**Background**

Small machine shops run their CNC lathes by day and leave them idle at night, because nobody is there to change parts. They need a pallet-fed machine tending cell with a six-axis arm, which stands against the machine's front. The maker builds robot arms and welded machine frames, and sells cells through machine tool dealers, about 100 a year. It has no furnace for heat treating aluminium. Its longest pieces fit only a gantry mill that takes light cuts.

**Goals**

- Pick blanks lying loose, square to the pallet, anywhere on two Euro pallets (EN 13698-1, 1,200 x 800 x 144 mm), down to the last layer. A fork truck brings the pallets, at up to 450 kg each.
- Take blanks 55 to 130 mm wide, with 19 kg of workpieces on the arm in total.
- Load a chuck 1,000 to 1,200 mm above the floor and up to 1,500 mm behind the machine's front.
- Keep the machine's door open for no more than 15 s per part change.
- Place parts repeatably within 0.1 mm.
- Hold the workpiece and the arm if air or power fails.

**Constraints**

- Floor space without the machine: 4.5 x 3.2 m.
- Heaviest unit to be lifted on site: 1,000 kg, by fork truck.
- Supply: 400 V three-phase, 16 A, 3 kW; air at 6 bar.
- Coolant mist and chips: IP54.
- Safety to ISO 10218-2. The setter must still be able to walk up to the machine's own control, so that side can't be closed off.
- Tool flange to ISO 9409-1-50-4-M6, for customers' own tools.

## Design

## What the pallets and the chuck ask of the arm

The hardest pick is a 55 mm blank in a pallet's outer corner, on the last layer. The tool holds it 303 mm ahead of the wrist centre and 237 mm below. With the pallets' far edge 1,955 mm from axis 1 and their sides 840 mm off centre, the wrist must reach √(1,624² + 812²) = 1,816 mm, at 725 mm above the floor.

The arm has a shoulder 75 mm ahead of axis 1, a lower arm of 840 mm, and 953 mm from elbow to wrist (940 along, 155 up). With the shoulder at 985 mm it reaches 75 + √(1,793² − 260²) = 1,849 mm there. At the near edge the wrist bends about 104°. The tool allows 115°.

## Where things stand, and what loses

| Choice | Taken | Alternative | Why it loses |
|---|---|---|---|
| Arm's foot | Sunk to 560 mm in the cabinet | On the 700 mm deck | Reach at the corner falls to 1,823 mm, 7 mm more than needed |
| Pallets | Shelves at 330 mm | On the floor | Reach falls to 1,768 mm. Moving the pallets in to suit leaves about 15 mm between wrist and cabinet |
| Tool | Two grippers, back to back | One gripper | The door stays open while the arm goes to the pallet and back |
| Guarding | Fence, light curtain and scanner | Open cell, arm at 250 mm/s | 1.5 m in and 1.5 m out take 12 s of the 15 |
| Finding blanks | Camera on the tool | Camera on a mast | While it works over a pallet, the arm hides blanks from it |

The cabinet under the arm holds controller, transformer and vision computer, so they need no floor of their own.

## Torque at each axis, with 19 kg held

The tool weighs about 10 kg. Axes 1 to 3 have cycloidal reducers, which pass about 85%.

| Axis | Needed | Rated |
|---|---|---|
| 1 | Acceleration only | 8 N m x 126 x 0.85 ≈ 855 N m |
| 2 | About 1,577 N m at full stretch, estimated | 14.3 x 141 x 0.85 = 1,714, capped at 1,600 N m by the reducer |
| 3 | About 547 N m, estimated | 6 x 112 x 0.85 ≈ 570 N m |
| 4 | At most as axis 5 | 1.9 x 80 x 0.7 = 106 N m |
| 5 | 19 x 9.81 x 0.385 = 72, plus about 21 for the tool | 112 N m |
| 6 | 19 x 9.81 x 0.237 = 44 N m | 66 N m |

Axis 2 has 23 N m to spare. That is under 6 kg at the middle of the lower arm, so the castings beyond the turret are aluminium. Base and turret don't load axis 2, and are iron.

Axis 1 also carries the arm's tilt, about 1.7 kN m at rest. The elbow's reducer bears 1,764 N m, which leaves little for acceleration. Axis 1 gets the next size, 250 mm across, for 3,920 N m.

## A slim forearm with its motors inside

Axis 4 is a hollow servo with a strain wave set, in line with the forearm, so the wrist's leads run through its middle. The motors of axes 5 and 6 lie in the forearm. Each drives a spur stage and a hypoid pair, which turns the drive through 90° with an offset of 28 mm. The price is sliding: the pair of axis 5, with 2 and 74 teeth, loses a quarter of its torque. Shims set mounting distance and backlash.

Crossed roller bearings carry the last three axes. Dowels locate the tool's joints.

## Holding many widths

Each jaw moves 13 mm, and each finger has four dowelled places 12 mm apart. The pads close to 48 mm at the innermost places and open to 146 mm at the outermost. If the two fingers may also stand one place apart, the ranges overlap, and every blank has at least 6 mm of clearance a side. Each finger's two toothed pads bite the blank. At 1,200 N a jaw, 19 kg under 2 g needs a friction of 373 / 2,400 = 0.16.

The grippers have pressure-holding valves, and every arm motor has a spring-applied brake.

## Leads that twist, and a hose that must not sag

The harness runs through 41 mm liners in axes 1 and 3. It winds in a loop in the base and hangs in bows in the lower arm, with clamps between, to keep its twist under 180° a metre. The tool's air and signal lines run in a 42 mm conduit round a wheel on two rods. A 60 N gas spring pushes the wheel back. Its 240 mm of travel takes up 480 mm of hose.

## Carrying pallets and tilt

Two loaded pallets put half their weight, 4,415 N, on the middle shelf. Between legs 1,190 mm apart that is 657 N m. The 230 x 6 mm plate alone would see 476 MPa, twice the yield of S235. The folded ridge that guides the pallets is therefore welded to it, and raises its section modulus to about 12 cm³, for some 55 MPa.

The arm stands on a 30 mm seat, faced after welding. Four M16 hold it, on a square of 310 mm. They are loaded most when the arm points over a corner: at the shoulder's peak of 2,800 N m, the M16 at the opposite corner takes 2,800 / 0.438 = 6.4 kN. Two 80 x 120 mm beams lead the load into the plinth's sides.

## Pieces and processes at 100 cells a year

| Pieces | Material | Process | What it asks of the shape |
|---|---|---|---|
| Base, turret | Ductile iron | Sand cast, milled | Draft, 3 mm of stock on faces |
| Lower arm, elbow, forearm, wrist castings, duct | A356 | Sand cast, T6 outside, milled | Cores that open to covers or flanges; light cuts on the lower arm |
| Motor and elbow covers, console shell | ABS | Vacuum formed | 3° draft, round edges |
| Duct lid, hose rings | PA12 | Laser sintered | Coarse holes in the lid |
| Spur gears | 16MnCr5 | Hobbed, hardened, ground | Plain bores or keyways |
| Shafts, stop pins, seal track | 42CrMo4 | Turned; wearing faces ground | Cones that lead seal lips on |
| Bracket, jaw plates; fingers | 6061-T6; 7075-T6 | Milled | Corners to suit the cutter |
| Cabinet panels, decks | DC01 | Laser cut, bent | Flat patterns |
| Frames, posts, pallet stand | S235 | Sawn or laser cut, welded | Slots at the fence brackets for weld scatter |
| Panes | PC, 4 mm | Routed | Inside the frame, which backs them against a blow from within |
| Post foot covers | PP | Injection moulded | Seven a cell justify a mould |

Motors, reducers, hypoid and bevel pairs, bearings, grippers, controller and safety devices are bought.

## Building it and getting back in

The cabinet frame is welded and the base bolted to its seat. The turret comes down with its reducer and the lower arm on it, and the reducer is screwed to the base from below, through the seat. Elbow, forearm and wrist follow, then tool and hose, panels, stand and fence. The geared motors' pinions pass through their pilot holes, so these motors come off without taking a gearbox apart. The front panel's controls and fan share one 24 V plug.

## Check against the brief

| Target | Verdict |
|---|---|
| 100 a year | To be tested on the first batch |
| Whole pallet, last layer | Met: 1,849 mm of reach for 1,816 |
| 450 kg pallets | To be tested: the side shelves also twist, and their stress has to be calculated first |
| 55 to 130 mm wide | Met: 48 to 146, by resetting fingers by hand |
| 19 kg | To be tested: axis 2 has about 1% in hand and axis 3 about 4%, both on estimates. Before release the torques must be worked out again from weighed parts. If one is over its rating, the arm must get lighter or that axis a bigger drive |
| Chuck 1,500 mm in | Met in reach, about 1,840 mm in line with the arm: √(1,855² − 237²) + 303, less 300 from axis 1 to the machine's front, with the chuck at 1,200 mm |
| Door open 15 s | To be tested |
| 0.1 mm | To be tested |
| Hold without air or power | Valves and brakes provided; to be tested |
| 4.5 x 3.2 m | About 4.0 x 2.8 m as drawn, which leaves 0.5 m for moving the curtain out. Whether that is enough must be checked once the arm's stopping time is measured |
| 1,000 kg unit | Cabinet with arm about 750 kg, to be weighed; the plinth has fork openings |
| 400 V, 16 A, 3 kW; air at 6 bar | The 5 kVA transformer draws 5,000 / (√3 x 400) = 7.2 A; consumption to be tested. At full load the transformer and the 480 W supply for 24 V exceed 3 kW, so a cycle's power must be worked out, and the controller's limits lowered if it is over |
| IP54 | To be tested |
| ISO 10218-2 | Missed as drawn: the distance between curtain and arm isn't settled, see below. The rest is to be tested |
| Open side | Met: no fence there. The scanner's fields, which slow and then stop the arm, are to be tested, once they are sized to ISO 13855 for its measured stopping time |
| Tool flange | Met at bolt circle, pilot, dowel and rim. The rim is 63 mm across, as a tool that centres on it wouldn't fit over 70 mm. That leaves 31.5 − 25 − 3 = 3.5 mm of metal outside the M6 threads |

Weak spots I accept:

- Blank and finished part share the 19 kg. A heavier pair needs two trips.
- Anyone who enters to change a pallet stops the arm.

One I don't accept: fully stretched, the tool comes within about 0.4 m of the light curtain. The arm can also reach deck and fence. Only the controller's safety zones prevent both, so they must be set and proved on site. Someone walking in at 1.6 m/s covers 0.4 m in 0.25 s, so before release the curtain and the zones must be set as far apart as ISO 13855 asks for the arm's measured stopping time. This change isn't in the model yet: it still has the curtain about 0.4 m from the stretched tool.

design.py (build123d, millimetres) builds the pieces and their assembly, and ends with product, the parts list, where each made piece names the folder of its shop programs. Part 1 of 7:

FILE: design.py
"""Pallet-fed machine tending cell: a six-axis arm with a double gripper on its cabinet, a fence and a two-bay pallet stand.

Every link is drawn in the arm's zero pose, x forward, y to the left, z up, with its origin on the axis that carries it.
"""

import math
from contextlib import contextmanager
from functools import cache, wraps
from types import SimpleNamespace

from build123d import *


# ---------------------------------------------------------------- axes
SEAT_Z = 560  # the arm's foot, sunk into the cabinet
SHOULDER_X, SHOULDER_Z = 75, 425
LOWER_ARM, ELBOW_RISE, WRIST_X, FLANGE_X = 840, 155, 940, 120
LEAN, DIP = 11.5, 30
DRAFT, STOCK = 1.5, 3  # castings: draft, and stock on machined faces
PITCH = {3: 0.5, 4: 0.7, 5: 0.8, 6: 1, 8: 1.25, 10: 1.5, 12: 1.75, 16: 2, 20: 1.5}  # ISO 261 coarse; M20 as on cable glands, EN 60423
CLEAR = {3: 3.4, 4: 4.5, 5: 5.5, 6: 6.6, 8: 9, 10: 11, 12: 13.5, 16: 17.5}  # ISO 273 medium
HEAD = {3: 5.5, 4: 7, 5: 8.5, 6: 10, 8: 13, 10: 16, 12: 18}  # ISO 4762
SINK = {3: 6.5, 4: 8, 5: 10, 6: 11, 8: 15, 10: 18, 12: 20}  # DIN 974-1 counterbores
POINT, PRESS, TIGHT = 140, 0.014, 0.04  # carbide drills; the interference of a bearing's seat, and of a pressed pin or ring
RIVET_NUT = {3: (5, 2.5, 7), 4: (6, 3, 8), 5: (7, 3, 9), 6: (9, 3.5, 11), 8: (11, 5, 15)}  # blind rivet nuts: hole, start of the thread, length
WIDE_HOLE = 6.6  # for an M5 through a panel that sits on a weldment

# ---------------------------------------------------------------- servo motors
BIG = SimpleNamespace(square=130, corner=164, pilot=110, spigot=6, circle=145, screw=8, flange=12, shaft=24, reach=50, collar=30, seat=22, key=8, end=8, brake=40, encoder=34)
SMALL = SimpleNamespace(square=55, corner=72, pilot=40, spigot=2.5, circle=63, screw=4, flange=6, shaft=9, reach=20, collar=12, seat=10, key=3, end=4, brake=22, encoder=18)
SWING_STACK, SHOULDER_STACK, ELBOW_STACK, WRIST_STACK = 135, 175, 105, 100  # flange and stator

# ---------------------------------------------------------------- hollow reducers of axes 1 and 3, z from the case's face into the housing
SWING_UNIT = SimpleNamespace(d=250, pilot=204, circle=228, carrier=176, carrier_circle=152, neck=252, grams=(7000, 10500), rating="1176 Nm, 3920 Nm of tilt")
ELBOW_UNIT = SimpleNamespace(d=230, pilot=184, circle=208, carrier=156, carrier_circle=132, neck=232, grams=(6500, 7000), rating="588 Nm, 1764 Nm of tilt")
HOLLOW_T, HOLLOW_IN, CARRIER_Z, CARRIER_PILOT, SPIGOT = 30, 28, -32, 100, 4
TUBE_D, TUBE_BORE, TUBE_FLANGE, TUBE_TOP, LINER_BORE, LINER_MOUTH = 50, 44, 76, 76, 41, 12
HUB_D, WHEEL_Z, WHEEL_T, WHEEL_CIRCLE, WHEEL_SUNK, CHAMBER_Z, MOTOR_Z = 60, 34, 16, 84, 5, 54, 82
MODULE, WHEEL_TEETH, PINION_TEETH = 2, 86, 25
MOTOR_OFF = MODULE * (WHEEL_TEETH + PINION_TEETH) / 2
MOTOR_SCREW_L, MOTOR_THREAD = {"swing": 22, "elbow": 25}, {"swing": 12, "elbow": 16}  # in the turret one hole ends over the input bearing's seat
SWING_RATIO, SHOULDER_RATIO, ELBOW_RATIO = 36.75, 141, 32.54

# ---------------------------------------------------------------- base and turret, z from the arm's foot
FOOT, FOOT_T, FOOT_BOLTS = 343, 26, 310
SKIRT_D, SKIRT_Z, BASE_WALL, BASE_PLATE_T = 360, 198, 9, 19
NECK_Z, SWING_MOTOR_AT = 150, 236
BASE_TOP = NECK_Z + CARRIER_Z
PLUG_X, PLUG_Z, PLUG_W, PLUG_SCREWS, SOCKET_SCREWS = -196, 50, 132, (184, 56), (148, 32)
SHELF_Z, SHELF_TOP, SHELF_Y = 203, 230, -235
CHEEK_R, CHEEK_FAR, CHEEK_NEAR, SHOULDER_MOTOR_Y, SHOULDER_CASE_Y = 166, -8, 22, -10, 26
TUNNEL_X, TUNNEL_Z, TUNNEL_SCREWS = -135, 236, (72, 22)
BUFFER_X, BUFFER_Y, BUFFER_Z, BUFFER_D = 212, 42, 190, 52
DUCT_Y, DUCT_TOP, DUCT_WALL, SLEEVE_D, SLEEVE_CIRCLE = 236, 262, 7, 104, 88
DUCT_CREST, DUCT_FACETS = 298, ((-34, 40, 31), (40, 26, 24), (95, 26, 24), (137, 26, 22), (180, 26, 26), (270, 12, 16))  # the lid's facets: the way each looks, its run and its drop
COVER_T, SHELL, SOLE_T = 4, 3, 12  # plate covers, plastic covers, the feet on the floor
GASKET_T, GASKET_GAP = 2, 1.7  # flat rubber, free and squeezed

# ---------------------------------------------------------------- hard stops, just past the working ranges, and the gauge holes that give each axis its zero
STOP_PIN = 24
STOP_R, BASE_SEAT, TURRET_SEAT, STOP_BOSS_Z, STOP_REACH = 145, 36, 40, 158, 34  # axis 1, met at 170.5 degrees
SHOULDER_RANGE, SHOULDER_OVER, BUFFER_H = (-100, 160), 1.5, 22  # axis 2, from upright
STOP_PAD_Y, STOP_BLOCK, STOP_FOOT_T, STOP_FINGER_T, STOP_FINGER_Y, STOP_BOLTS = 104, (90, 36), 20, 18, 30, (-20, -54)
REAR_BUFFER, REAR_BUFFER_AT, REAR_BUFFER_Z = (40, 10), (-125, 148), 270  # the lower arm's web meets it
ELBOW_PIN_AT, ELBOW_BUFFERS, ELBOW_SEAT, ELBOW_REACH = (123, 86), (77, -129), 30, 25  # axis 3, from its centre; met 2 degrees past each end
GAUGE_D, SWING_GAUGE, SHOULDER_GAUGE, ELBOW_GAUGE = 8, (60, -140), (100, 122), (-92, -95)  # each from its axis

# ---------------------------------------------------------------- shoulder reducer, z from the cheek's face
RV_D, RV_T, RV_PILOT, RV_CIRCLE, RV_BODY, RV_OUT_D, RV_SPIGOT = 300, 26, 250, 278, 258, 228, 100

# ---------------------------------------------------------------- lower arm, z along it
HUB_R, HUB_Y, HUB_OUT, ARM_PARTING = 152, 88, 190, 142
ARM_IN, ARM_OUT, ARM_WALL, TOP_R, LID_FACE = 120, 216, 8, 114, 220
SHANK = [(0, 62, 24), (135, 76, 24), (267, 88, 24), (620, 82, 22), (719, 101, 18), (760, 104, 18)]  # z, half width, corner
RECESS_Y, RECESS_R, RECESSES, GROUPS = 142, (65, 134), ((-12, 62), (118, 192), (206, 334)), (30, 150, 270)
GROUP_OUTER, GROUP_INNER = (206, (-18, -6, 6, 18)), (162, (-9, 9))
EYE_R, EYE_AT, EYE_BOSS = 137, -19, 26  # the boss for a lifting eye, on the hub's front rib

# ---------------------------------------------------------------- elbow housing
ELBOW_HALF, ELBOW_FACE, ELBOW_WALL, BARREL_D, BARREL_X = 86, 88, 9, 171, 176
SEAM_AT, SEAM_SLOPE, SEAM_LENGTH = (105, 272), 34, 335
ROLL_PAD_Z, ROLL_FLOOR, ROLL_CHAMBER = 62, 118, 128  # the nose's underside; the floor and diameter of its oil chamber
ROLL_MOTOR = SimpleNamespace(d=96, flange=124, t=14, neck=98, spigot=10, circle=110, stack=70, brake=26, encoder=20, shaft=35, collar=40, bore=27, key=5, nut=7)  # hollow servo of axis 4
WAVE = SimpleNamespace(ratio=80, d=110, t=20, circle=100, cup=82, length=38, boss=54, boss_circle=41, pilot=30, efficiency=0.7)  # strain wave set, size 32
GUARD_D, GUARD_WALL, GUARD_STOCK = 25, 1.5, 0.2  # the tube that takes the wrist's leads through that motor, and what is ground off it
ROLL_BEARING = SimpleNamespace(name="RU124", bore=80, d=165, t=22, inner=97, outer=148, screw=5, count=10, sunk=5.4, tapped=False)  # both rings counterbored
BEND_BEARING = SimpleNamespace(name="RU85", bore=55, d=120, t=15, inner=65, outer=105, screw=5, count=8, sunk=5.4, tapped=True)  # inner ring tapped, outer ring counterbored
TWIST_BEARING = SimpleNamespace(name="RU66", bore=35, d=95, t=15, inner=45, outer=83, screw=4, count=8, sunk=4.4, tapped=True)  # likewise
ROLL_X, ROLL_CLOCK, ROLL_TRACK = BARREL_X - 3, 12, 110

# ---------------------------------------------------------------- forearm and wrist
COLLAR_X, COLLAR_END, COLLAR_D, COLLAR_CIRCLE, COLLAR_PILOT, VENT_X = 225, 283, 148, 132, 112, 362
FOREARM = [(283, 56), (560, 61), (625, 66), (740, 67)]  # x, radius
FOREARM_WALL, JOINT_X, JOINT_T, MOTOR_PLATE_T = 5, 749, 14, 6
HEAD_X = JOINT_X + MOTOR_PLATE_T
HEAD_Y, HEAD_HALF, HEAD_END = (-128, 77), 74, 812
HEAD_SCREWS = [(y, side * z) for y, z in ((-96, 62), (-34, 67), (42, 60)) for side in (1, -1)]
HEAD_DOWELS = [(-66, 64), (-66, -64)]
PLATE_SCREWS = [*((y, side * 65) for y in (-81, 12) for side in (1, -1)), (66, 0)]  # the motor plate's own
DISC_R, DISC_IN, DISC_OUT, DISC_FLOOR, DISC_CIRCLE = 80, -47, -128, -56, 142
FINE_MODULE, MOTOR_TEETH, IDLER_TEETH, SHAFT_TEETH, GEAR_T = 1, 20, 52, 46, 10  # the motor gear passes its motor's pilot hole
FIRST_MESH, SECOND_MESH = (FINE_MODULE * teeth / 2 for teeth in (MOTOR_TEETH + IDLER_TEETH, IDLER_TEETH + SHAFT_TEETH))
HYPOID_OFF = 28
BEND_MOTOR, TWIST_MOTOR = (-3, HYPOID_OFF), (-7, -HYPOID_OFF)  # y, z
HYPOIDS = {"bend": (2, 74, 7), "twist": (5, 45, 8.5)}  # teeth of pinion and ring, and the pinion's pitch radius
HYPOID_R, PINION_AHEAD, BEVEL_RATIO = 55, 38, 2  # the pinion's head lies that far before the ring's centre
WRIST_TORQUE, FLANK_FRICTION, TRAIN_YIELD, BEVEL_YIELD = 1.9, 0.05, 0.92, 0.96  # a motor's N m; lapped flanks in oil; what spur stage, bearings and seals leave; the bevel pair
CARTRIDGE_D, CARTRIDGE_FLANGE, CARTRIDGE_T, CARTRIDGE_CIRCLE, CARTRIDGE_AHEAD = 32, 50, 4, 42, 68  # its nose lies that far before the ring's centre
PINION_BEARING = SimpleNamespace(bore=17, d=26, needles=16, thrust_d=30, thrust=9)  # NKXR 17
PINION_SEAT, PINION_NUT, GEAR_HUB, GEAR_RECESS = 15, (25, 7), 7.5, 7
SHIM = 0.5  # as drawn; each is picked from a set in steps of 0.02, to give its gears their mounting distance and backlash
WRIST_FACE, WRIST_FAR, TWIST_X, BEND_BOSS = 66, -44, 95, 80
TRACK_BORE, TRACK_L, TWIST_SEAL = 74, 11, (62, 75, 10)
BEND_DRAW, TWIST_DRAW = 44, 19  # circles of the screws that draw the wrist housing and the bevel gear onto their inner rings

# ---------------------------------------------------------------- tool, x from the flange
ISO_CIRCLE, ISO_RIM, ISO_PILOT, ISO_DOWEL = 50, 63, 31.5, 6  # ISO 9409-1-50-4-M6
ADAPTER_NECK, ADAPTER_RING, ADAPTER_D, ADAPTER_SCREWS = 48, 98, 122, (90, 44)
BRACKET_END, BRACKET_W, BRACKET_H, GRIP_X = 245, 104, 66, 183
CHANGER, CHANGER_T, CHANGER_SCREWS = 100, 52, (84, 84)
GRIPPER, GRIPPER_SCREWS, JAW_STROKE, JAW_FORCE = (180, 64, 66), (82, 46), 13, 1200
ADAPTER_DOWELS, CHANGER_DOWELS, GRIPPER_DOWELS, CAMERA_DOWELS = 92, 86, 82, 90

# ---------------------------------------------------------------- hose guide and valve box, on the elbow housing
GUIDE_Y, GUIDE_Z, ROD_SPAN, ROD_D, TRAY_Z = -100, 316, 76, 16, 292
REAR_BLOCK_X, MID_BLOCK_X, FRONT_BLOCK_X, BLOCK_T = -250, 166, 350, 20
HOSE_D, HOSE_Z, HOSE_TURN, SLIDER_X, SLIDER_L, CYLINDER_X = 42, 382, 90, -170, 60, 60
BOX_X, BOX_REAR, BOX_TOP, BOX_Y = -186, -368, 284, (-62, 84)

# ---------------------------------------------------------------- cabinet and console
CAB_X, CAB_W, CAB_FRONT, CAB_REAR, SHEET = 80, 820, -1300, 300, 2
PLINTH_Z, PLINTH_W, PLINTH_FRONT, FLOOR_T = 140, 710, -1236, 8
LOW_DECK, HIGH_DECK, SLOPE_Y, SLOPE_RUN, DECK_T, DECK_LIP = 700, 850, -290, 160, 3, 26
FRAME, FRAME_WALL, SEAT_T, SEAT_BEAM = 60, 5, 30, (80, 120, 5)
CONSOLE_W, CONSOLE_H, CONSOLE_D, CONSOLE_TILT, CONSOLE_AT = 612, 388, 80, 30, (-1400, 1080)

# ---------------------------------------------------------------- fence and pallet stand
FRONT_Y, REAR_Y, FENCE_H, FLOOR_GAP = -1170, 1100, 2200, 95
FRONT_POSTS, REAR_POSTS = (-2742, -1702, -662, 822), (-2742, -1702, -852)
POST, POST_WALL, PANEL_GAP, BAR, BAR_WALL, PANE_T = (40, 60), 2, 14, 30, 2, 4
BRACKET_Z, BRACKET_T, CLEAT_H = (475, 1820), 8, 90
PALLET, PALLET_X, PALLET_Y, STAND_Z = (1200, 800, 144), -1355, 440, 330  # EN 13698-1
LEG_X, LEG_Y, LEG = (-1920, -730), 864, 80


# ================================================================ sketches and features
FEATURES, FEATURES_OF = [], {}
BOTTOM = (Align.CENTER, Align.CENTER, Align.MIN)


def piece(make):
    """Builds a piece once, and keeps the list of its features."""

    @cache
    @wraps(make)
    def built(*sizes):
        first = len(FEATURES)
        shape = make(*sizes)
        FEATURES_OF[id(shape)] = FEATURES[first:]
        del FEATURES[first:]
        return shape

    return built


def features(shape, *kinds):
    return [f for f in FEATURES_OF.get(id(shape), []) if not kinds or f.kind in kinds]


def note(kind, **sizes):
    FEATURES.append(SimpleNamespace(kind=kind, **sizes))


def polar(r, angle, centre=(0, 0)):
    return (centre[0] + r * math.cos(math.radians(angle)), centre[1] + r * math.sin(math.radians(angle)))


def ring(d, count, start=0, centre=(0, 0)):
    return [polar(d / 2, start + 360 * k / count, centre) for k in range(count)]


def grid(w, h, centre=(0, 0)):
    return [(centre[0] + i * w / 2, centre[1] + j * h / 2) for i in (-1, 1) for j in (-1, 1)]


def pair(span, centre=(0, 0)):
    return ring(span, 2, 0, centre)


def shifted(point, centre):
    return (centre[0] + point[0], centre[1] + point[1])


def on(side, level, points=((0, 0),), frame=Location()):
    """Places on a face that looks toward side; points are its other two coordinates, in the order x, y, z."""
    k = "XYZ".index(side[1])
    normal = [int(side[0] + "1") * (i == k) for i in range(3)]
    return [frame * Plane((*p[:k], level, *p[k:]), x_dir=(0, 1, 0) if k == 0 else (1, 0, 0), z_dir=normal).location for p in points]


def face_of(edges):
    face = Face(Wire(edges))
    return face if face.normal_at().Z > 0 else -face


def outline(corners):
    """A polygon of (x, y) or (x, y, corner radius)."""
    points, spans = [Vector(c[0], c[1]) for c in corners], []
    for k, p in enumerate(points):
        r = corners[k][2] if len(corners[k]) > 2 else 0
        a, b = (points[k - 1] - p).normalized(), (points[(k + 1) % len(points)] - p).normalized()
        half = math.radians(a.get_angle(b)) / 2
        spans.append((p + a * r / math.tan(half), p + (a + b).normalized() * (r / math.sin(half) - r), p + b * r / math.tan(half)) if r else (p, None, p))
    return joined(spans)


def belt(circles):
    """The outline that a belt takes round circles (x, y, r), anticlockwise; a negative r is a hollow corner."""
    ways = []
    for a, b in zip(circles, circles[1:] + circles[:1]):
        run = Vector(b[0] - a[0], b[1] - a[1])
        ways.append(math.degrees(math.atan2(run.Y, run.X) - math.acos((a[2] - b[2]) / run.length)))
    spans = []
    for k, (x, y, r) in enumerate(circles):
        turn = (ways[k] - ways[k - 1]) % 360 - 360 * (r < 0)
        spans.append([Vector(polar(r, ways[k - 1] + turn * f, (x, y))) for f in (0, 0.5, 1)])
    return joined(spans)


def joined(spans):
    edges = []
    for (start, middle, end), after in zip(spans, spans[1:] + spans[:1]):
        if middle is not None:
            edges.append(Edge.make_three_point_arc(start, middle, end))
        if (after[0] - end).length > 1e-6:
            edges.append(Edge.make_line(end, after[0]))
    return face_of(edges)


def oblong(x0, x1, y0, y1, r=0):
    return outline([(x0, y0, r), (x1, y0, r), (x1, y1, r), (x0, y1, r)])


def rect(w, h, r=0, centre=(0, 0)):
    return oblong(centre[0] - w / 2, centre[0] + w / 2, centre[1] - h / 2, centre[1] + h / 2, r)


def disc(d, centre=(0, 0)):
    return Face(Wire.make_circle(d / 2, Plane((*centre, 0))))


def slot(a, b, w):
    return belt([(*a, w / 2), (*b, w / 2)])


def sector(inner, outer, first, last, r):
    """Part of a ring, between two angles, with round corners."""
    spans = []
    for radius, away, start, end in ((outer, -r, first, last), (inner, r, last, first)):
        turn = math.copysign(math.degrees(math.asin(r / (radius + away))), end - start)
        corner = lambda edge, angle: (Vector(polar(math.sqrt((radius + away) ** 2 - r * r), edge)), Vector(polar(radius + away, angle)), Vector(polar(radius, angle)))
        (a, centre_a, b), (d, centre_d, c) = corner(start, start + turn), corner(end, end - turn)
        between = lambda p, centre, q: centre + (p + q - 2 * centre).normalized() * r
        spans += [(a, between(a, centre_a, b), b), (b, Vector(polar(radius, (start + end) / 2)), c), (c, between(c, centre_d, d), d)]
    return joined(spans)


def across(axis, level):
    """The plane at that level of an axis, with the other two coordinates as its x and y."""
    return {"X": Plane.YZ.offset(level), "Y": Plane.XZ.offset(-level), "Z": Plane.XY.offset(level)}[axis]


def pad(faces, axis, start, end, mode=Mode.ADD):
    """Extrudes a sketch, or several, along an axis."""
    way = Vector(*(int(axis == a) for a in "XYZ")) * (end - start)
    for_all = faces if isinstance(faces, list) else [faces]
    return extrude([across(axis, start) * f for f in for_all], way.length, dir=way.normalized(), mode=mode)


def cut(faces, axis, start, end):
    pad(faces, axis, start, end, Mode.SUBTRACT)


def drafted(face, axis, start, parting, end, edges=(0, 0), draft=DRAFT):
    """A sketch on the parting, drawn both ways with draft; edges: the radii at its two ends."""
    halves = []
    for level, r in zip((start, end), edges):
        if level != parting:
            half = Solid.extrude_taper(face, (0, 0, abs(level - parting)), draft)
            half = half.fillet(r, half.faces().sort_by(Axis.Z)[-1].edges()) if r else half
            halves.append(across(axis, parting) * (half if (level > parting) == (axis != "Y") else half.mirror(Plane.XY)))
    return halves[0].fuse(*halves[1:]) if halves[1:] else halves[0]


def column(face, axis, start, end):
    return Solid.extrude(across(axis, start) * face, Vector(*(int(axis == a) for a in "XYZ")) * (end - start))


def chamfered(profile):
    """A profile's points (r, z), with a corner broken where a third size is given."""
    points = []
    for k, p in enumerate(profile):
        here = Vector(p[0], p[1])
        for other in (profile[k - 1], profile[(k + 1) % len(profile)]) if len(p) > 2 else [None]:
            q = here + (Vector(other[0], other[1]) - here).normalized() * p[2] if other else here
            points.append((q.X, q.Y))
    return points


def spun(profile, place=Location()):
    return place * Solid.revolve(Plane.XZ * outline(chamfered(profile)), 360, Axis.Z)


def turned(profile, place=Location(), mode=Mode.ADD):
    """Revolves a profile of (r, z) about z."""
    note("turned", profile=chamfered(profile))
    revolve(place * (Plane.XZ * outline(chamfered(profile))), Axis(place.position, Plane(place).z_dir), mode=mode)


def cove(centre, z, radius):
    """A round groove in a turned rim, its centre that far from the axis."""
    note("cove", centre=centre, z=z, radius=radius)
    add(Pos(0, 0, z) * Solid.make_torus(centre, radius), mode=Mode.SUBTRACT)


def sleeve(bore_d, d, z0, z1, edge=0):
    """The profile of a ring, or of a disc."""
    broken = (edge,) if edge else ()
    return [(bore_d / 2, z0), (d / 2, z0, *broken), (d / 2, z1, *broken), (bore_d / 2, z1)]


def sink(places, profile):
    tool = spun(profile)
    add([place * tool for place in places], mode=Mode.SUBTRACT)


def pointed(d, depth, point=POINT):
    return [(d / 2, -depth), (0, -depth - d / 2 / math.tan(math.radians(point / 2)))]


def drill(places, d, depth, sunk=None, cone=0, point=POINT):
    """Drilled holes; sunk: a counterbore's (diameter, depth); cone: a countersink's diameter."""
    note("drill", places=places, d=d, depth=depth, sunk=sunk, cone=cone)
    mouth = [(sunk[0] / 2, 0), (sunk[0] / 2, -sunk[1]), (d / 2, -sunk[1])] if sunk else [(cone / 2, 0), (d / 2, (d - cone) / 2)] if cone else [(d / 2, 0)]
    sink(places, [(0, 1), (mouth[0][0], 1), *mouth, *pointed(d, depth, point)])


def clearance(places, m, through, sunk=0, flush=False):
    """Holes for screws of size m: plain, counterbored so deep, or countersunk."""
    drill(places, CLEAR[m], through + 0.5, (SINK[m], sunk) if sunk else None, round(2.24 * m + 0.2, 1) if flush else 0)


def tap(places, m, depth, through=False):
    """Tapped holes: the thread to depth, the core drill three pitches further."""
    length = depth + 2 * PITCH[m] * through
    core, deep = round((m - PITCH[m]) * 20) / 20, length + (2 if through else 3) * PITCH[m]
    note("tap", places=places, m=m, depth=length, holds=depth, d=core, deep=deep)
    sink(places, [(0, 1), (m / 2, 1), (m / 2, -length), (core / 2, -length), *pointed(core, deep)])


def nut_holes(places, m, t):
    """Holes for blind rivet nuts, in a wall that thick."""
    note("nuts", places=places, m=m)
    drill(places, RIVET_NUT[m][0], t + 0.5)


def grease_ports(places, through, stock):
    """Spot faces with an M8 thread, and a way on into the gear chamber."""
    bore(places, 18, 0, above=stock)
    tap(places, 8, 12)
    drill([place * Pos(0, 0, -12) for place in places], 5, through - 11.5)


def oil_ports(places, through):
    """Threads for flush M8 plugs, into a gear chamber."""
    tap(places, 8, through, through=True)


def grease_outlet(face, vent, m, d):
    """Down from a carrier's face, and across to a plug of size m."""
    drill(face, OUTLET_D, OUTLET_SUNK)
    tap(vent, m, 12)
    drill([vent[0] * Pos(0, 0, -12)], d, math.dist(vent[0].position, (face[0] * Pos(0, 0, -OUTLET_SUNK)).position) - 10, point=118)


def face_groove(r, cord):
    """The profile of an O-ring's groove below z = 0: it squeezes the cord by a fifth."""
    return [(r - 0.7 * cord, -0.8 * cord), (r + 0.7 * cord, -0.8 * cord), (r + 0.7 * cord, 0), (r - 0.7 * cord, 0)]


def rim_groove(r, z, cord, inward=1):
    """The same in a round face of radius r."""
    floor = r - inward * 0.8 * cord
    return [(floor, z - 0.7 * cord), (r + inward, z - 0.7 * cord), (r + inward, z + 0.7 * cord), (floor, z + 0.7 * cord)]


def ream(places, d, depth):
    """Reamed holes, H7."""
    core = d - (0.2 if d <= 10 else 0.4)
    note("ream", places=places, d=d, depth=depth, core=core, deep=depth + 1)
    sink(places, [(0, 1), (d / 2, 1), (d / 2, -depth), (core / 2, -depth), *pointed(core, depth + 1)])


def jig_ream(places, d, depth):
    """Blind H7 holes that are reamed in a jig, right down to a flat floor."""
    core = d - 0.2
    note("ream", places=places, d=d, depth=depth, core=core, deep=depth - core / 2 / math.tan(math.radians(POINT / 2)))
    sink(places, [(0, 1), (d / 2, 1), (d / 2, -depth), (0, -depth)])


def line_bore(places, d, depth):
    """Deep H7 bores, too wide for a reamer."""
    note("ream", places=places, d=d, depth=depth, core=d - 0.5, deep=depth + 0.5)
    sink(places, [(0, 1), (d / 2, 1), (d / 2, -depth), (d / 2 - 0.25, -depth), (d / 2 - 0.25, -depth - 0.5), (0, -depth - 0.5)])


def bore(places, d, depth, above=0, cored=0, island=0, lead=0):
    """A round seat or face. above: the stock over it; cored: the hole that is there; lead: the chamfer of an H7 seat."""
    note("bore", places=places, d=d, depth=depth, above=above, cored=cored, island=island, lead=lead)
    top = max(above, 0.5)
    mouth = [(d / 2 + lead, top), (d / 2 + lead, 0), (d / 2, -lead)] if lead else [(d / 2, top)]
    sink(places, [(island / 2, top), *mouth, (d / 2, -depth), (island / 2, -depth)])


def pocket(places, face, depth, above=0):
    """A milled pocket or flat of that outline."""
    note("pocket", places=places, face=face, depth=depth, above=above)
    top = max(above, 0.5)
    tool = Solid.extrude(Pos(0, 0, top) * face, (0, 0, -top - depth))
    add([place * tool for place in places], mode=Mode.SUBTRACT)


def flat(place, w, h, above):
    """A face that is milled right across."""
    note("flat", places=[place], w=w, h=h, above=above)
    add(place * Solid.make_box(w, h, above, Plane((-w / 2, -h / 2, 0))), mode=Mode.SUBTRACT)


def undercut(place, d, screws=()):
    """Seats for screw heads behind a flange: all round down to diameter d, or a bite at each screw."""
    cutter, width = 63, 4
    bites = [[(Vector(p).normalized() * (Vector(p).length + cutter / 2 - 5.7 + away)) for away in (30, 0)] for p in screws]
    note("undercut", places=[place], d=d, bites=bites, cutter=cutter, width=width)
    faces = [slot((a.X, a.Y), (b.X, b.Y), cutter) for a, b in bites] or [disc(d + 2 * cutter) - disc(d)]
    extrude([place * f for f in faces], width, dir=-Plane(place).z_dir, mode=Mode.SUBTRACT)


def stud(m, pitch, z0, z1, male=True):
    """Lists a thread along z on a bought part."""
    note("stud", male=male, m=m, pitch=pitch, z0=z0, z1=z1)


def block(face, axis, start, end):
    """The outline of a piece that is milled from the solid."""
    note("block", face=face, axis=axis, start=start, end=end)
    pad(face, axis, start, end)


def plate(face, t, holes=(), plane=Plane.XY):
    """A leg of sheet or plate, from the plane upward, with its cut-outs."""
    note("leg", plane=plane, t=t, face=face, holes=holes)
    extrude(plane * face, t, dir=plane.z_dir)
    if holes:
        extrude([plane * h for h in holes], t, dir=plane.z_dir, mode=Mode.SUBTRACT)
    return plane


def bend(plane, a, b, angle, t, r):
    """A bend along a leg's edge from a to b, the leg on its right; it folds up if positive.

    Gives the next leg's plane: its origin at a, x along the bend, y away from it.
    """
    start, run = plane.from_local_coords((*a, 0)), plane.from_local_coords((*b, 0)) - plane.from_local_coords((*a, 0))
    edge = Plane(start, x_dir=run, z_dir=plane.z_dir)
    centre = r + t if angle > 0 else -r
    hinge = Axis(edge.from_local_coords((0, 0, centre)), run if angle > 0 else -run)
    revolve(edge * (Plane.XZ * oblong(0, run.length, 0, t)), hinge, abs(angle))
    after = Plane(edge.location * Pos(0, 0, centre) * Rot(angle, 0, 0) * Pos(0, 0, -centre))
    note("bend", plane=plane, edge=edge, after=after, length=run.length, angle=angle, t=t, r=r)
    return after


def screw_holes(points, m):
    return [disc(CLEAR[m], p) for p in points]


def wide_holes(points):
    return [disc(WIDE_HOLE, p) for p in points]


def bar(section, length, mitres=(0, 0)):
    """A sawn length along z of box section (w, h, wall); mitres lean its two ends toward x."""
    w, h, wall = section
    note("bar", w=w, h=h, wall=wall, r=1.5 * wall, length=length, mitres=mitres)
    pad(rect(w, h, 1.5 * wall), "Z", -w, length + w)
    cut(rect(w - 2 * wall, h - 2 * wall, wall / 2), "Z", -w, length + w)
    first, last = (w * math.tan(math.radians(m)) for m in mitres)
    pad(outline([(-w, -first), (w, first), (w, length + last), (-w, length - last)]), "Y", -h, h, Mode.INTERSECT)


def teeth(module, count, z0, z1):
    """Cuts involute teeth of 20 degrees into a blank; a tooth stands on +x."""
    backlash, pitch_r, angle = 0.08 * module, module * count / 2, math.radians(20)
    note("teeth", module=module, count=count, z0=z0, z1=z1, backlash=backlash)
    base_r, root_r, out_r = pitch_r * math.cos(angle), pitch_r - 1.25 * module, pitch_r + 1.2 * module
    roll = lambda r: math.tan(a := math.acos(min(base_r / r, 1))) - a
    half = lambda r: math.degrees((math.pi * module / 2 - backlash) / 2 / pitch_r + roll(pitch_r) - roll(r))
    radii = [root_r + (out_r - root_r) * k / 4 for k in range(5)]
    flanks = [[Vector(polar(r, half(r))) for r in radii], [Vector(polar(r, 360 / count - half(r))) for r in reversed(radii)]]
    gap = face_of([Edge.make_spline(flanks[0]), Edge.make_line(flanks[0][-1], flanks[1][0]), Edge.make_spline(flanks[1]), Edge.make_line(flanks[1][-1], flanks[0][0])])
    cut([Rot(0, 0, 360 * k / count) * gap for k in range(count)], "Z", z0, z1)


KEY = {3: (3, 1.4), 5: (5, 2.3), 8: (7, 3.3)}  # DIN 6885: width to height and depth in the hub


def key_outline(w, length):
    return slot((0, (w - length) / 2), (0, (length - w) / 2), w)


def keyway(d, w, z0, z1):
    note("keyway", w=w, to=d / 2 + KEY[w][1], z0=z0, z1=z1)
    cut(oblong(0, d / 2 + KEY[w][1], -w / 2, w / 2), "Z", z0, z1)


def fitted_key(d, w, z0, z1):
    """The key that a bought shaft comes with."""
    pad(oblong(d / 2 - 1.5, d / 2 + KEY[w][1] - 0.2, -w / 2 + 0.01, w / 2 - 0.01), "Z", z0, z1)


# ================================================================ castings of the arm
SWING_FRAME = Pos(0, 0, NECK_Z) * Rot(0, 0, SWING_MOTOR_AT)
ELBOW_FRAME = Plane((0, ELBOW_FACE, 0), x_dir=(-1, 0, 0), z_dir=(0, -1, 0)).location
SHOULDER = (SHOULDER_X, SHOULDER_Z)
SWING_MOTOR = polar(MOTOR_OFF, SWING_MOTOR_AT)
HOLLOW = {"swing": SWING_UNIT, "elbow": ELBOW_UNIT}
RV_SCREWS = ring(RV_CIRCLE, 16, 11.25)
BASE_DRAIN, BASE_CLAMPS, SHELF_DRAINS = (140, 0), ring(290, 4, 45), [(110, -80), (110, -190), (-20, -205), (-155, -150)]
SWING_GREASE, SHOULDER_GREASE, ELBOW_GREASE = [(68, -48)], [polar(108, 180, SHOULDER)], [(20, -46)]  # the inlets, on the motors' side
OUTLET_D, OUTLET_SUNK, OUTLET_O_RING, SHOULDER_OUTLET = 5, 9.5, (10, 2), (88, 312)  # the outlets lead through the carriers, so that grease crosses each reducer
SWING_VENT = on("+X", SKIRT_D / 2 + 3, [(0, BASE_TOP - OUTLET_SUNK)], Rot(0, 0, SWING_MOTOR_AT))
SHOULDER_VENT, ELBOW_VENT = on("+Y", RECESS_Y, [polar(*SHOULDER_OUTLET)]), on("-X", -TOP_R, [(ARM_IN + OUTLET_SUNK, LOWER_ARM)])
COVER_CORD, DISC_O_RING, WRIST_O_RING = 2.5, 128, 48  # under the two covers of the wrist
OUTER_BOLTS, INNER_BOLTS = ([polar(d / 2, g + a) for g in GROUPS for a in angles] for d, angles in (GROUP_OUTER, GROUP_INNER))


def motor_screws(size, centre=(0, 0)):
    return ring(size.circle, 4, 45, centre)


def case_screws(unit):
    return ring(unit.circle, 16, 11.25)[1:-1]


def carrier_screws(unit, centre=(0, 0)):
    return ring(unit.carrier_circle, 12, 15, centre)


def leaning(angle):
    """Carries what is drawn on the turret into the lower arm, as that stands when it leans so far forward."""
    return Rot(0, -angle, 0) * Pos(-SHOULDER_X, 0, -SHOULDER_Z)


STOP_BLOCK_FRAME = leaning(SHOULDER_RANGE[1] + SHOULDER_OVER) * Pos(BUFFER_X + BUFFER_H, 0, BUFFER_Z)
ELBOW_BUFFERS_AT = pair(2 * ELBOW_BUFFERS[0], (0, LOWER_ARM + ELBOW_BUFFERS[1]))
CLAMP_EAR, HARNESS_Y, CROSSING_Z, LOOP_R = 10.5, 165, 262, 108  # a clamp's screw from its bore; the harness in the lower arm, over the shelf and in the base
CLAMPS = {"Harness": (31, 23), "Base": (40, BASE_TOP - BASE_PLATE_T - PLUG_Z), "Shelf": (26, CROSSING_Z - SHELF_TOP + 2), "Arm": (31, HARNESS_Y - ARM_IN - 2 - ARM_WALL), "Mains": (12, 22)}  # bore, and its height
BASE_CLAMP = on("-Z", BASE_TOP - BASE_PLATE_T, [(-30, -LOOP_R)])[0] * Rot(0, 0, 90)
SHELF_CLAMP, ARM_CLAMP = Pos(44, -100, SHELF_TOP - 2), on("+Y", ARM_IN + 2 + ARM_WALL, [(0, 450)])[0]


def clamp_screw(kind, place):
    return place * Pos(CLAMPS[kind][0] / 2 + CLAMP_EAR, 0)


def cover_groove(places, o_ring):
    bore(places, o_ring + 2.4 * COVER_CORD, 0.8 * COVER_CORD, island=o_ring - 0.4 * COVER_CORD)


def hollow_seat(frame, unit):
    """The seat and gear chamber of a hollow reducer, with the seats of its input bearing and tube seal."""
    bore(on("-Z", 0, frame=frame), unit.neck + 8, 0, above=STOCK + 3, cored=unit.pilot - 8)
    bore(on("-Z", 0, frame=frame), unit.pilot, CHAMBER_Z, cored=unit.pilot - 8, lead=1)
    bore(on("-Z", CHAMBER_Z, frame=frame), unit.pilot - 8, 0, above=STOCK + 1, cored=TUBE_BORE)
    bore(on("-Z", CHAMBER_Z, frame=frame), TUBE_D + 4, 36, cored=TUBE_BORE)
    bore(on("-Z", CHAMBER_Z, frame=frame), 78 - PRESS, 10, cored=TUBE_D + 4, lead=0.5)  # bearing 6812
    bore(on("-Z", CHAMBER_Z + 10, frame=frame), 65, 8, cored=TUBE_D + 4, lead=0.5)  # seal 50 x 65 x 7
    tap(on("-Z", 0, case_screws(unit), frame), 8, 17)


def motor_seat(axis, side, level, centre):
    """Pilot, pinion bay and threads of the motor beside a hollow reducer."""
    bore(on(side, level, [centre]), 62, MOTOR_Z - 18)
    bore(on(side, level, [centre]), BIG.pilot, BIG.spigot + 1, cored=62, lead=1)
    tap(on(side, level, motor_screws(BIG, centre)), BIG.screw, MOTOR_THREAD[axis])


@cache
def base_body():
    spread = SKIRT_Z * math.tan(math.radians(DRAFT))
    cup = SKIRT_D / 2 - BASE_WALL
    with BuildPart() as body:
        add(spun([(0, -STOCK), (SKIRT_D / 2 + spread, -STOCK), (SKIRT_D / 2, SKIRT_Z, 3), (0, SKIRT_Z)]))
        add(drafted(rect(FOOT, FOOT, 17), "Z", -STOCK, -STOCK, FOOT_T + 2))
        add(drafted(oblong(PLUG_X - 5, -135, -PLUG_W / 2 - 42, PLUG_W / 2 + 42, 8), "Z", -STOCK, -STOCK, PLUG_Z + 44, (0, 6)))  # the connector's pad
        add(spun([(0, BASE_TOP + STOCK), (cup - 3, BASE_TOP + STOCK, 3), (cup, SKIRT_Z + 1), (0, SKIRT_Z + 1)]), mode=Mode.SUBTRACT)
    return body.part


@cache
def base_core():
    cup, under = SKIRT_D / 2 - BASE_WALL, BASE_TOP - BASE_PLATE_T
    with BuildPart() as core:
        add(spun([(0, -45), (cup - 3, -45), (cup - 1, -STOCK), (cup - 4, under, 14), (0, under)]))
        add(drafted(slot((-STOP_R, 0), (-cup - 20, 0), 2 * STOP_PIN + 12), "Z", BASE_TOP - BASE_SEAT, under + 1, under + 1, (4, 0), 3), mode=Mode.SUBTRACT)  # round the stop pin
        pad(rect(PLUG_W + 24, 56, 12, (0, PLUG_Z)), "X", 36 - cup, PLUG_X - 12)  # the connector's window
        add(drafted(oblong(PLUG_X - 45, PLUG_X - 2.2, -PLUG_W / 2 - 20, PLUG_W / 2 + 20, 4), "Z", -STOCK, -STOCK, PLUG_Z + 36))
    return core.part


@piece
def make_base():
    """Below the deck it is."""
    with BuildPart() as base:
        add(base_body())
        add(base_core(), mode=Mode.SUBTRACT)
        flat(on("-Z", 0)[0], 420, 420, STOCK + 1)
        clearance(on("-Z", 0, grid(FOOT_BOLTS, FOOT_BOLTS)), 16, FOOT_T + 2)
        ream(on("-Z", 0, [(FOOT_BOLTS / 2 - 30, FOOT_BOLTS / 2)]), 12, 14)
        pocket(on("-Z", 0, [(FOOT_BOLTS / 2 - 30, -FOOT_BOLTS / 2)]), slot((0, -2), (0, 2), 12), 14)  # the second dowel stands in a slot
        tap([clamp_screw("Base", BASE_CLAMP)], 6, 10)
        bore(on("+Z", FOOT_T, grid(FOOT_BOLTS, FOOT_BOLTS)), 32, 0, above=STOCK)
        bore(on("+Z", BASE_TOP), SWING_UNIT.d + 10, 0, above=STOCK + 1)
        bore(on("+Z", BASE_TOP, [(-STOP_R, 0), BASE_DRAIN]), 32, 0, above=STOCK + 1)
        tap(on("+Z", BASE_TOP + STOCK, BASE_CLAMPS), 8, BASE_PLATE_T + STOCK, through=True)  # hold it on the mill, and are plugged after
        tap(on("+Z", BASE_TOP, [BASE_DRAIN]), 12, BASE_PLATE_T, through=True)
        bore(on("+Z", BASE_TOP), TUBE_BORE + 8, BASE_PLATE_T + 1)
        bore(on("+Z", BASE_TOP), CARRIER_PILOT, SPIGOT, cored=TUBE_BORE + 8, lead=0.5)
        clearance(on("+Z", BASE_TOP, carrier_screws(SWING_UNIT), Rot(0, 0, SWING_MOTOR_AT)), 10, BASE_PLATE_T)
        grease_outlet(on("+Z", BASE_TOP, [polar(SWING_UNIT.carrier_circle / 2, SWING_MOTOR_AT)]), SWING_VENT, 12, 10)
        ream(on("+Z", BASE_TOP, [(-STOP_R, 0)]), STOP_PIN, BASE_SEAT + 0.5)
        ream(on("+Z", BASE_TOP + STOCK, [SWING_GAUGE]), GAUGE_D, 12)
        pocket(on("-Z", 0), oblong(PLUG_X - 26, PLUG_X, -PLUG_W / 2 - 58, PLUG_W / 2 + 58, 11), PLUG_Z + 46, above=STOCK + 1)  # faces the connector's pad
        tap(on("-X", PLUG_X, grid(*PLUG_SCREWS, (0, PLUG_Z))), 6, 12)
    return base.part


HOOD = [(-182, SHELF_Z, 12), (38, SHELF_Z, 12), (38, 268, 14), (4, 292, 14), (-96, 292, 40), (-182, 264, 14)]
MOTOR_COVER_SCREWS = [(-168, 320), (-168, 470), (-30, 524), (150, 525), (186, 450), (186, 370)]


@cache
def turret_body():
    x, z = SHOULDER
    with BuildPart() as body:
        add(drafted(belt([(x, z, CHEEK_R), (-22, 232, 26), (158, 232, 26)]), "Y", CHEEK_FAR, 0, CHEEK_NEAR, (3, 5)))
        add(drafted(outline([(-184, 208, 10), (0, 208, 10), (0, 548, 10), (-184, 500, 30)]), "Y", CHEEK_FAR, 0, 12, (3, 5)))  # closes the motor cover
        add(drafted(disc(RV_D + 2, SHOULDER), "Y", 0, 0, SHOULDER_CASE_Y + STOCK))
        add(drafted(disc(BIG.corner + 6, SHOULDER), "Y", SHOULDER_MOTOR_Y - STOCK, 0, 0))
        add(drafted(disc(22, shifted(SHOULDER_GAUGE, SHOULDER)), "Y", CHEEK_FAR, 0, SHOULDER_CASE_Y))  # round the gauge hole
        neck = drafted(oblong(-140, 140, NECK_Z - STOCK - 2, SHELF_TOP + 3), "Y", -135, 0, 135, draft=1)
        add(neck & column(disc(SWING_UNIT.neck), "Z", 100, 300))
        shelf = drafted(oblong(-190, 170, SHELF_Z - 2, SHELF_TOP + 1), "Y", SHELF_Y - 5, 0, 0, draft=1)
        add(shelf & column(outline([(-180, 1), (-172, SHELF_Y, 70), (156, SHELF_Y, 50), (164, 1)]), "Z", 100, 300))
        bay = drafted(oblong(-140, 20, NECK_Z + 9, SHELF_TOP), "Y", -140, 0, 0, draft=1)
        add(bay & column(belt([(*SWING_MOTOR, 42), (SWING_MOTOR[0], -48, 46)]), "Z", 100, 300))
        add(drafted(rect(BIG.square + 12, 30, 5, (SWING_MOTOR[0], NECK_Z + MOTOR_Z - 9)), "Y", SWING_MOTOR[1] - 68, 0, 0, draft=1))
        add(column(outline([(0, 220), (SHELF_Y + 40, 220), (SHELF_Y + 80, 300, 20), (0, 306)]), "X", 140, 170) & drafted(oblong(146, 164, 200, 320), "Y", SHELF_Y, 0, 0, draft=1))  # gusset
        boss = drafted(oblong(110, STOP_R + 30, STOP_BOSS_Z - STOCK, SHELF_Z + 9), "Y", -STOP_PIN - 8, 0, STOP_PIN + 8, (4, 4), 1)
        add(boss & column(disc(2 * STOP_R + 40), "Z", 100, 300))  # round the stop pin
        add(drafted(outline(HOOD), "Y", 0, 0, HUB_Y - 6, (0, 10)))
        add(drafted(rect(108, 68, 12, (TUNNEL_X, TUNNEL_Z)), "Y", 0, 0, DUCT_Y + STOCK, draft=1))
        add(drafted(rect(REAR_BUFFER[0] + 8, 24, 5, (REAR_BUFFER_AT[0], REAR_BUFFER_Z - 6.5)), "Y", 0, 0, REAR_BUFFER_AT[1] + 26, (0, 4), 1))  # under the rear buffer
        nose = [(110, SHELF_Z + 1, 6), (188, SHELF_Z + 1, 4), (188, BUFFER_Z - 30, 6), (BUFFER_X + 5, BUFFER_Z - 30, 6), (BUFFER_X + 5, BUFFER_Z + 34, 10), (170, 250, 20), (110, 250, 6)]
        add(drafted(outline(nose), "Y", CHEEK_FAR + 2, 0, BUFFER_Y + 32, (0, 3)))
    return body.part

@cache
def turret_core():
    """The gear chamber, and the harness's way from the centre through hood and tunnel."""
    floor = NECK_Z + TUBE_TOP + 2
    with BuildPart() as core:
        add(spun([(0, 95), (SWING_UNIT.pilot / 2 - 4, 105), (SWING_UNIT.pilot / 2 - 4, NECK_Z + CHAMBER_Z - STOCK), (TUBE_BORE / 2, NECK_Z + CHAMBER_Z - STOCK), (TUBE_BORE / 2, floor + 6), (0, floor + 6)]))
        add(drafted(outline([(-171, 216, 8), (-112, 216, 8), (-96, floor, 8), (28, floor, 6), (28, 262, 8), (0, 282, 8), (-94, 282, 30), (-171, 257, 10)]), "Y", 4, 4, HUB_Y - 15, (0, 5), 1))
        add(drafted(outline([(-46, floor + 1, 6), (26, floor + 1, 6), (26, 260, 8), (-2, 280, 8), (-46, 280, 10)]), "Y", CHEEK_FAR - 10, 0, 10))
        add(spun([(0, NECK_Z + 22), (25, NECK_Z + 22, 4), (25, NECK_Z + MOTOR_Z + 45), (0, NECK_Z + MOTOR_Z + 45)], Pos(*SWING_MOTOR, 0)))
        add(drafted(rect(60, 46, 12, (TUNNEL_X, TUNNEL_Z + 1)), "Y", 20, 20, DUCT_Y + 45, draft=1))
    return core.part


@piece
def make_turret():
    with BuildPart() as turret:
        add(turret_body())
        add(turret_core(), mode=Mode.SUBTRACT)
        hollow_seat(SWING_FRAME, SWING_UNIT)
        pocket(on("-Z", STOP_BOSS_Z, [(STOP_R + 6, 0)]), rect(48, 90, 11), 0, above=STOCK + 1)
        ream(on("-Z", STOP_BOSS_Z, [(STOP_R, 0)]), STOP_PIN, TURRET_SEAT)
        ream(on("-Z", SHELF_Z - 2, [SWING_GAUGE]), GAUGE_D, SHELF_TOP - SHELF_Z + 4)
        ream(on("+Y", SHOULDER_CASE_Y, [shifted(SHOULDER_GAUGE, SHOULDER)]), GAUGE_D, 14)
        bore(on("+Z", REAR_BUFFER_Z, [REAR_BUFFER_AT]), REAR_BUFFER[0] + 2, 0, above=STOCK + 2)
        tap(on("+Z", REAR_BUFFER_Z, [REAR_BUFFER_AT]), 10, 12, through=True)
        pocket(on("+Z", NECK_Z + MOTOR_Z, [(SWING_MOTOR[0], SWING_MOTOR[1] - 7)]), rect(BIG.square + 20, BIG.square + 16, 9), 0, above=8)
        motor_seat("swing", "+Z", NECK_Z + MOTOR_Z, SWING_MOTOR)
        bore([clamp_screw("Shelf", SHELF_CLAMP)], 28, 0, above=5)
        tap([clamp_screw("Shelf", SHELF_CLAMP)], 6, 11)
        grease_ports(on("+Z", SHELF_TOP - 1, SWING_GREASE), SHELF_TOP - 1 - NECK_Z - CHAMBER_Z, 5)
        bore(on("+Y", SHOULDER_CASE_Y, [SHOULDER]), RV_D + 4, 0, above=HUB_Y - SHOULDER_CASE_Y)
        bore(on("+Y", SHOULDER_CASE_Y, [SHOULDER]), RV_PILOT, 8, lead=1)
        tap(on("+Y", SHOULDER_CASE_Y, ring(RV_CIRCLE, 16, 11.25, SHOULDER)), 8, 21)
        flat(on("+Y", DUCT_Y, [(TUNNEL_X, TUNNEL_Z)])[0], 110, 70, STOCK + 1)
        tap(on("+Y", DUCT_Y, grid(*TUNNEL_SCREWS, (TUNNEL_X, TUNNEL_Z))), 6, 12)
        bore(on("-Y", SHOULDER_MOTOR_Y, [SHOULDER]), BIG.corner + 8, 0, above=STOCK + 1)
        bore(on("-Y", SHOULDER_MOTOR_Y, [SHOULDER]), BIG.pilot, 30, lead=1)
        tap(on("-Y", SHOULDER_MOTOR_Y, motor_screws(BIG, SHOULDER)), BIG.screw, 16)
        tap(on("-Y", CHEEK_FAR, MOTOR_COVER_SCREWS), 5, 10)
        grease_ports(on("-Y", CHEEK_FAR + 2, SHOULDER_GREASE), SHOULDER_CASE_Y - 8 - CHEEK_FAR - 2, 3)
        pocket(on("+Y", BUFFER_Y + 32, [(BUFFER_X + 13, BUFFER_Z + 4)]), rect(26, 100, 11), BUFFER_Y + 33 - CHEEK_FAR)  # faces the buffer's pad
        clearance(on("-Z", SHELF_Z - 2, SHELF_DRAINS), 6, SHELF_TOP - SHELF_Z + 4)
        tap(on("+X", BUFFER_X, [(BUFFER_Y, BUFFER_Z)]), 10, 14)
    return turret.part


def duct_outline(inset=0):
    return belt([(x, z, r - inset) for x, z, r in [(*SHOULDER, 62), (14, 440, 40), (-160, 262, 27), (-160, 230, 27), (-100, 230, 27)]])


DUCT_SCREWS = [polar(54, 0, SHOULDER), polar(54, 95, SHOULDER), (-84, 362), (-172, 270), (-135, 211), (-10, 286)]
DUCT_LID_HOLE = 5.8  # ISO 273 coarse, as the sintered lid shrinks unevenly
DUCT_RUN = math.degrees(math.atan2(SHOULDER_Z - TUNNEL_Z - 1, SHOULDER_X - TUNNEL_X))
DUCT_CLAMP = on("+Y", DUCT_Y + 8, [polar(70, DUCT_RUN, (TUNNEL_X, TUNNEL_Z + 1))])[0] * Rot(0, 0, 90 - DUCT_RUN)


@cache
def duct_body():
    floor, rim = DUCT_Y + 8, DUCT_TOP + STOCK
    with BuildPart() as body:
        add(drafted(duct_outline(), "Y", DUCT_Y - STOCK, floor, rim, (6, 0), 1))
        add(drafted(duct_outline(DUCT_WALL), "Y", floor, rim + 1, rim + 1, (3, 0)), mode=Mode.SUBTRACT)
        add([drafted(disc(15, p), "Y", floor - 1, floor - 1, rim, draft=1) for p in DUCT_SCREWS])
    return body.part


@piece
def make_cable_duct():
    with BuildPart() as duct:
        add(duct_body())
        flat(on("+Y", DUCT_TOP, [(-25, 345)])[0], 340, 300, STOCK + 1)
        tap(on("+Y", DUCT_TOP, DUCT_SCREWS), 5, 10)
        flat(on("-Y", DUCT_Y, [(-25, 345)])[0], 340, 300, STOCK + 1)
        bore(on("-Y", DUCT_Y, [SHOULDER]), SLEEVE_CIRCLE - 14, 9, lead=0.5)
        clearance(on("-Y", DUCT_Y, ring(SLEEVE_CIRCLE, 3, 50, SHOULDER)), 5, 8)
        pocket(on("-Y", DUCT_Y, [(TUNNEL_X, TUNNEL_Z + 1)]), rect(52, 38, 10), 9)
        clearance(on("-Y", DUCT_Y, grid(*TUNNEL_SCREWS, (TUNNEL_X, TUNNEL_Z))), 6, 8)
        tap([clamp_screw("Harness", DUCT_CLAMP)], 6, 8, through=True)
    return duct.part


def shank_section(z, half, r, inset=0):
    """The lower arm's section, widest at the parting."""
    lean, half, y0, y1 = math.tan(math.radians(DRAFT)), half - inset, ARM_IN + 2 + inset, ARM_OUT - inset
    side = [(half - (ARM_PARTING - y0) * lean, y0, max(10 - inset, 4)), (half, ARM_PARTING), (half - (y1 - ARM_PARTING) * lean, y1, r - inset)]
    return Pos(0, 0, z) * outline(side + [(-p[0], *p[1:]) for p in reversed(side)])


def top_outline(inset=0):
    return belt([(0, LOWER_ARM, TOP_R - inset), (-80, 742, 25 - inset), (80, 742, 25 - inset)])


def root_outline(inset=0):
    return outline([(-67 + inset, 142 + inset, 16 - inset / 2), (67 - inset, 142 + inset, 16 - inset / 2), (76 - inset, 267 - inset, 16 - inset / 2), (-76 + inset, 267 - inset, 16 - inset / 2)])


TOP_SCREWS = [polar(TOP_R - 14, a, (0, LOWER_ARM)) for a in (-25, 20, 66, 114, 160, 205)] + [(x, 732) for x in (-84, -50, 50, 84)]
ROOT_SCREWS = [(side * x, z) for x, z in ((55, 154), (62, 255)) for side in (1, -1)]


@cache
def lower_arm_body():
    with BuildPart() as body:
        add(drafted(disc(2 * HUB_R), "Y", HUB_Y - STOCK, ARM_PARTING, HUB_OUT, (0, 8)))
        add(drafted(belt([(0, 0, HUB_R - 3), (60, 300, 24), (-60, 300, 24)]), "Y", ARM_IN + 8, ARM_PARTING, HUB_OUT - 14, (6, 10)))
        loft([shank_section(*row) for row in SHANK], ruled=True)
        add(drafted(disc(132), "Y", ARM_PARTING, ARM_PARTING, ARM_OUT + 2, (0, 6)))
        add(drafted(root_outline(-2), "Y", ARM_PARTING + 20, ARM_PARTING + 20, LID_FACE + STOCK))
        add(drafted(top_outline(), "Y", ARM_IN - STOCK, ARM_PARTING, LID_FACE + STOCK))
        add([drafted(disc(42, p), "Y", ARM_IN - STOCK, ARM_IN + 6, ARM_IN + 6) for p in ELBOW_BUFFERS_AT])
        add(drafted(outline([(60, 232, 5), (92, 232, 8), (119, 282, 5), (60, 282, 5)]), "Y", 115, ARM_PARTING, ARM_PARTING + 14, (3, 3)))  # lug
        long, wide = STOP_BLOCK
        add(STOP_BLOCK_FRAME * drafted(oblong(STOP_FINGER_T - long - 3, STOP_FINGER_T + 3, -wide / 2 - 4, wide / 2 + 4, 6), "Y", STOP_PAD_Y - STOCK, ARM_PARTING, ARM_PARTING + 8, (0, 3)))  # the stop block's pad
        for first, last in RECESSES:
            loft([across("Y", y) * sector(RECESS_R[0] + inset, RECESS_R[1] - inset, first + inset / 2, last - inset / 2, 14 - inset) for y, inset in ((RECESS_Y, 2.5), (ARM_OUT + 4, 0))], ruled=True, mode=Mode.SUBTRACT)
        add(drafted(disc(EYE_BOSS, polar(EYE_R, EYE_AT)), "Y", ARM_PARTING, ARM_PARTING, HUB_OUT + 4, (0, 2)))
    return body.part


@cache
def lower_arm_core():
    with BuildPart() as core:
        loft([shank_section(*row, ARM_WALL) for row in SHANK[1:]], ruled=True)
        add(drafted(belt([(0, 0, 48), (52, 62, -20), (20, 152, 28), (-20, 152, 28), (-52, 62, -20)]), "Y", ARM_IN + 11, ARM_PARTING, ARM_OUT - 10, (5, 5)))
        add(drafted(belt([(0, LOWER_ARM, TOP_R - 22), (-62, 760, 14), (62, 760, 14)]), "Y", ARM_IN + 20, ARM_IN + 20, LID_FACE + 45))
        add(drafted(disc(2 * TOP_R - 20, (0, LOWER_ARM)), "Y", ARM_IN + 21, ARM_IN + 21, LID_FACE - 20, (0, 6)))
        add(drafted(disc(SLEEVE_D - 14), "Y", ARM_PARTING + 10, ARM_PARTING + 10, ARM_OUT + 45))
        add(drafted(oblong(-46, 46, 160, 250, 16), "Y", ARM_PARTING + 10, ARM_PARTING + 10, LID_FACE + 45))
        cut([disc(2 * STOP_PIN, p) for p in ELBOW_BUFFERS_AT], "Y", ARM_IN, ARM_IN + ELBOW_SEAT + 10)  # bosses
        cut(disc(22, shifted(ELBOW_GAUGE, (0, LOWER_ARM))), "Y", ARM_IN, LID_FACE)
    return core.part


@piece
def make_lower_arm():
    top = [(0, LOWER_ARM)]
    with BuildPart() as arm:
        add(lower_arm_body())
        add(lower_arm_core(), mode=Mode.SUBTRACT)
        bore(on("-Y", HUB_Y), 2 * HUB_R + 4, 0, above=STOCK + 1)
        bore(on("-Y", HUB_Y), RV_SPIGOT, SPIGOT + 1, lead=1)
        flat(on("-Y", ARM_IN, [(0, LOWER_ARM - 19)])[0], 2 * TOP_R + 4, 2 * TOP_R + 48, STOCK + 1)
        bore(on("-Y", ARM_IN, ELBOW_BUFFERS_AT), STOP_PIN, ELBOW_SEAT, lead=0.5)
        ream(on("-Y", ARM_IN, [shifted(ELBOW_GAUGE, top[0])]), GAUGE_D, LID_FACE - ARM_IN + 0.5)
        ream(on("-Y", ARM_IN + 8, [SHOULDER_GAUGE]), GAUGE_D, HUB_OUT - ARM_IN - 21)
        pocket(on("-Y", STOP_PAD_Y, [(STOP_FINGER_T - STOP_BLOCK[0] / 2, 0)], STOP_BLOCK_FRAME), rect(STOP_BLOCK[0] + 18, STOP_BLOCK[1] + 18, 11), 0, above=STOCK + 1)
        tap(on("-Y", STOP_PAD_Y, [(x, 0) for x in STOP_BOLTS], STOP_BLOCK_FRAME), 12, ARM_IN + 2 + ARM_WALL - STOP_PAD_Y, through=True)
        bore(on("-Y", ARM_IN, top), TUBE_BORE + 8, 22)
        bore(on("-Y", ARM_IN, top), CARRIER_PILOT, SPIGOT, cored=TUBE_BORE + 8, lead=0.5)
        grease_outlet(on("-Y", ARM_IN, [(-ELBOW_UNIT.carrier_circle / 2, LOWER_ARM)]), ELBOW_VENT, 8, OUTLET_D)
        drill(on("-Y", HUB_Y, [polar(*SHOULDER_OUTLET)]), OUTLET_D, RECESS_Y - HUB_Y - 12)
        tap(SHOULDER_VENT, 8, 12)
        flat(on("+Y", LID_FACE, [(0, LOWER_ARM - 5)])[0], 2 * TOP_R + 4, 2 * TOP_R + 20, STOCK + 1)
        tap(on("+Y", LID_FACE, TOP_SCREWS), 5, 13, through=True)
        clearance(on("+Y", ARM_IN + 20, carrier_screws(ELBOW_UNIT, top[0])), 10, 20, sunk=2)
        flat(on("+Y", LID_FACE, [(0, 205)])[0], 160, 134, STOCK + 1)
        tap(on("+Y", LID_FACE, ROOT_SCREWS), 5, 10)
        clearance([clamp_screw("Arm", ARM_CLAMP) * Pos(0, 0, -ARM_WALL) * FLIP], 6, ARM_WALL + 1)
        tap(on("+Y", HUB_OUT + 4, [polar(EYE_R, EYE_AT)]), 10, 20)
        bore(on("+Y", ARM_OUT + 2), SLEEVE_D + 2, 6, cored=SLEEVE_D - 20)
        clearance(on("+Y", RECESS_Y, OUTER_BOLTS), 10, RECESS_Y - HUB_Y, sunk=12)
        clearance(on("+Y", RECESS_Y, INNER_BOLTS), 12, RECESS_Y - HUB_Y, sunk=14)
    return arm.part


SEAM = Pos(SEAM_AT[0], 0, SEAM_AT[1]) * Rot(0, -SEAM_SLOPE, 0)
SEAM_SCREWS = [(-x, side * 75) for x in (22, 160, 300) for side in (1, -1)]
ELBOW_WINDOW = (-186, 52, -73, 70)
ELBOW_COVER_SCREWS = [(-197, 0), (-120, -85), (-10, -85), (64, 0), (-10, 82), (-120, 82)]
TRAY_SCREWS = [(x, z) for x, z in ((-40, 132), (60, 132), (20, 176), (80, 206))]
ROLL_MOTOR_SCREWS, WAVE_SCREWS = ring(ROLL_MOTOR.circle, 8, 22.5), ring(WAVE.circle, 8)
ROLL_DRAIN, ROLL_GLAND = on("-Z", ROLL_PAD_Z, [(158, 0)]), on("+X", 116, [(-45, 10)])
ROLL_FILLER = on("+Y", BARREL_D / 2, [(148, ELBOW_RISE)])  # at the oil's level
ROLL_SCREWS = ring(ROLL_BEARING.inner, ROLL_BEARING.count, ROLL_CLOCK)
ROLL_RING_SCREWS, ROLL_SHAFT_SCREWS = ROLL_SCREWS[::5], ROLL_SCREWS[1:5] + ROLL_SCREWS[6:]  # two hold the clamp ring until the shaft is on
BOX_FOOT_SCREWS = [(-SEAM_LENGTH - 37, y) for y in (-30, 50)]


def seam_point(run, lift=0):
    p = (SEAM * Pos(-run, 0, lift)).position
    return (p.X, p.Z)
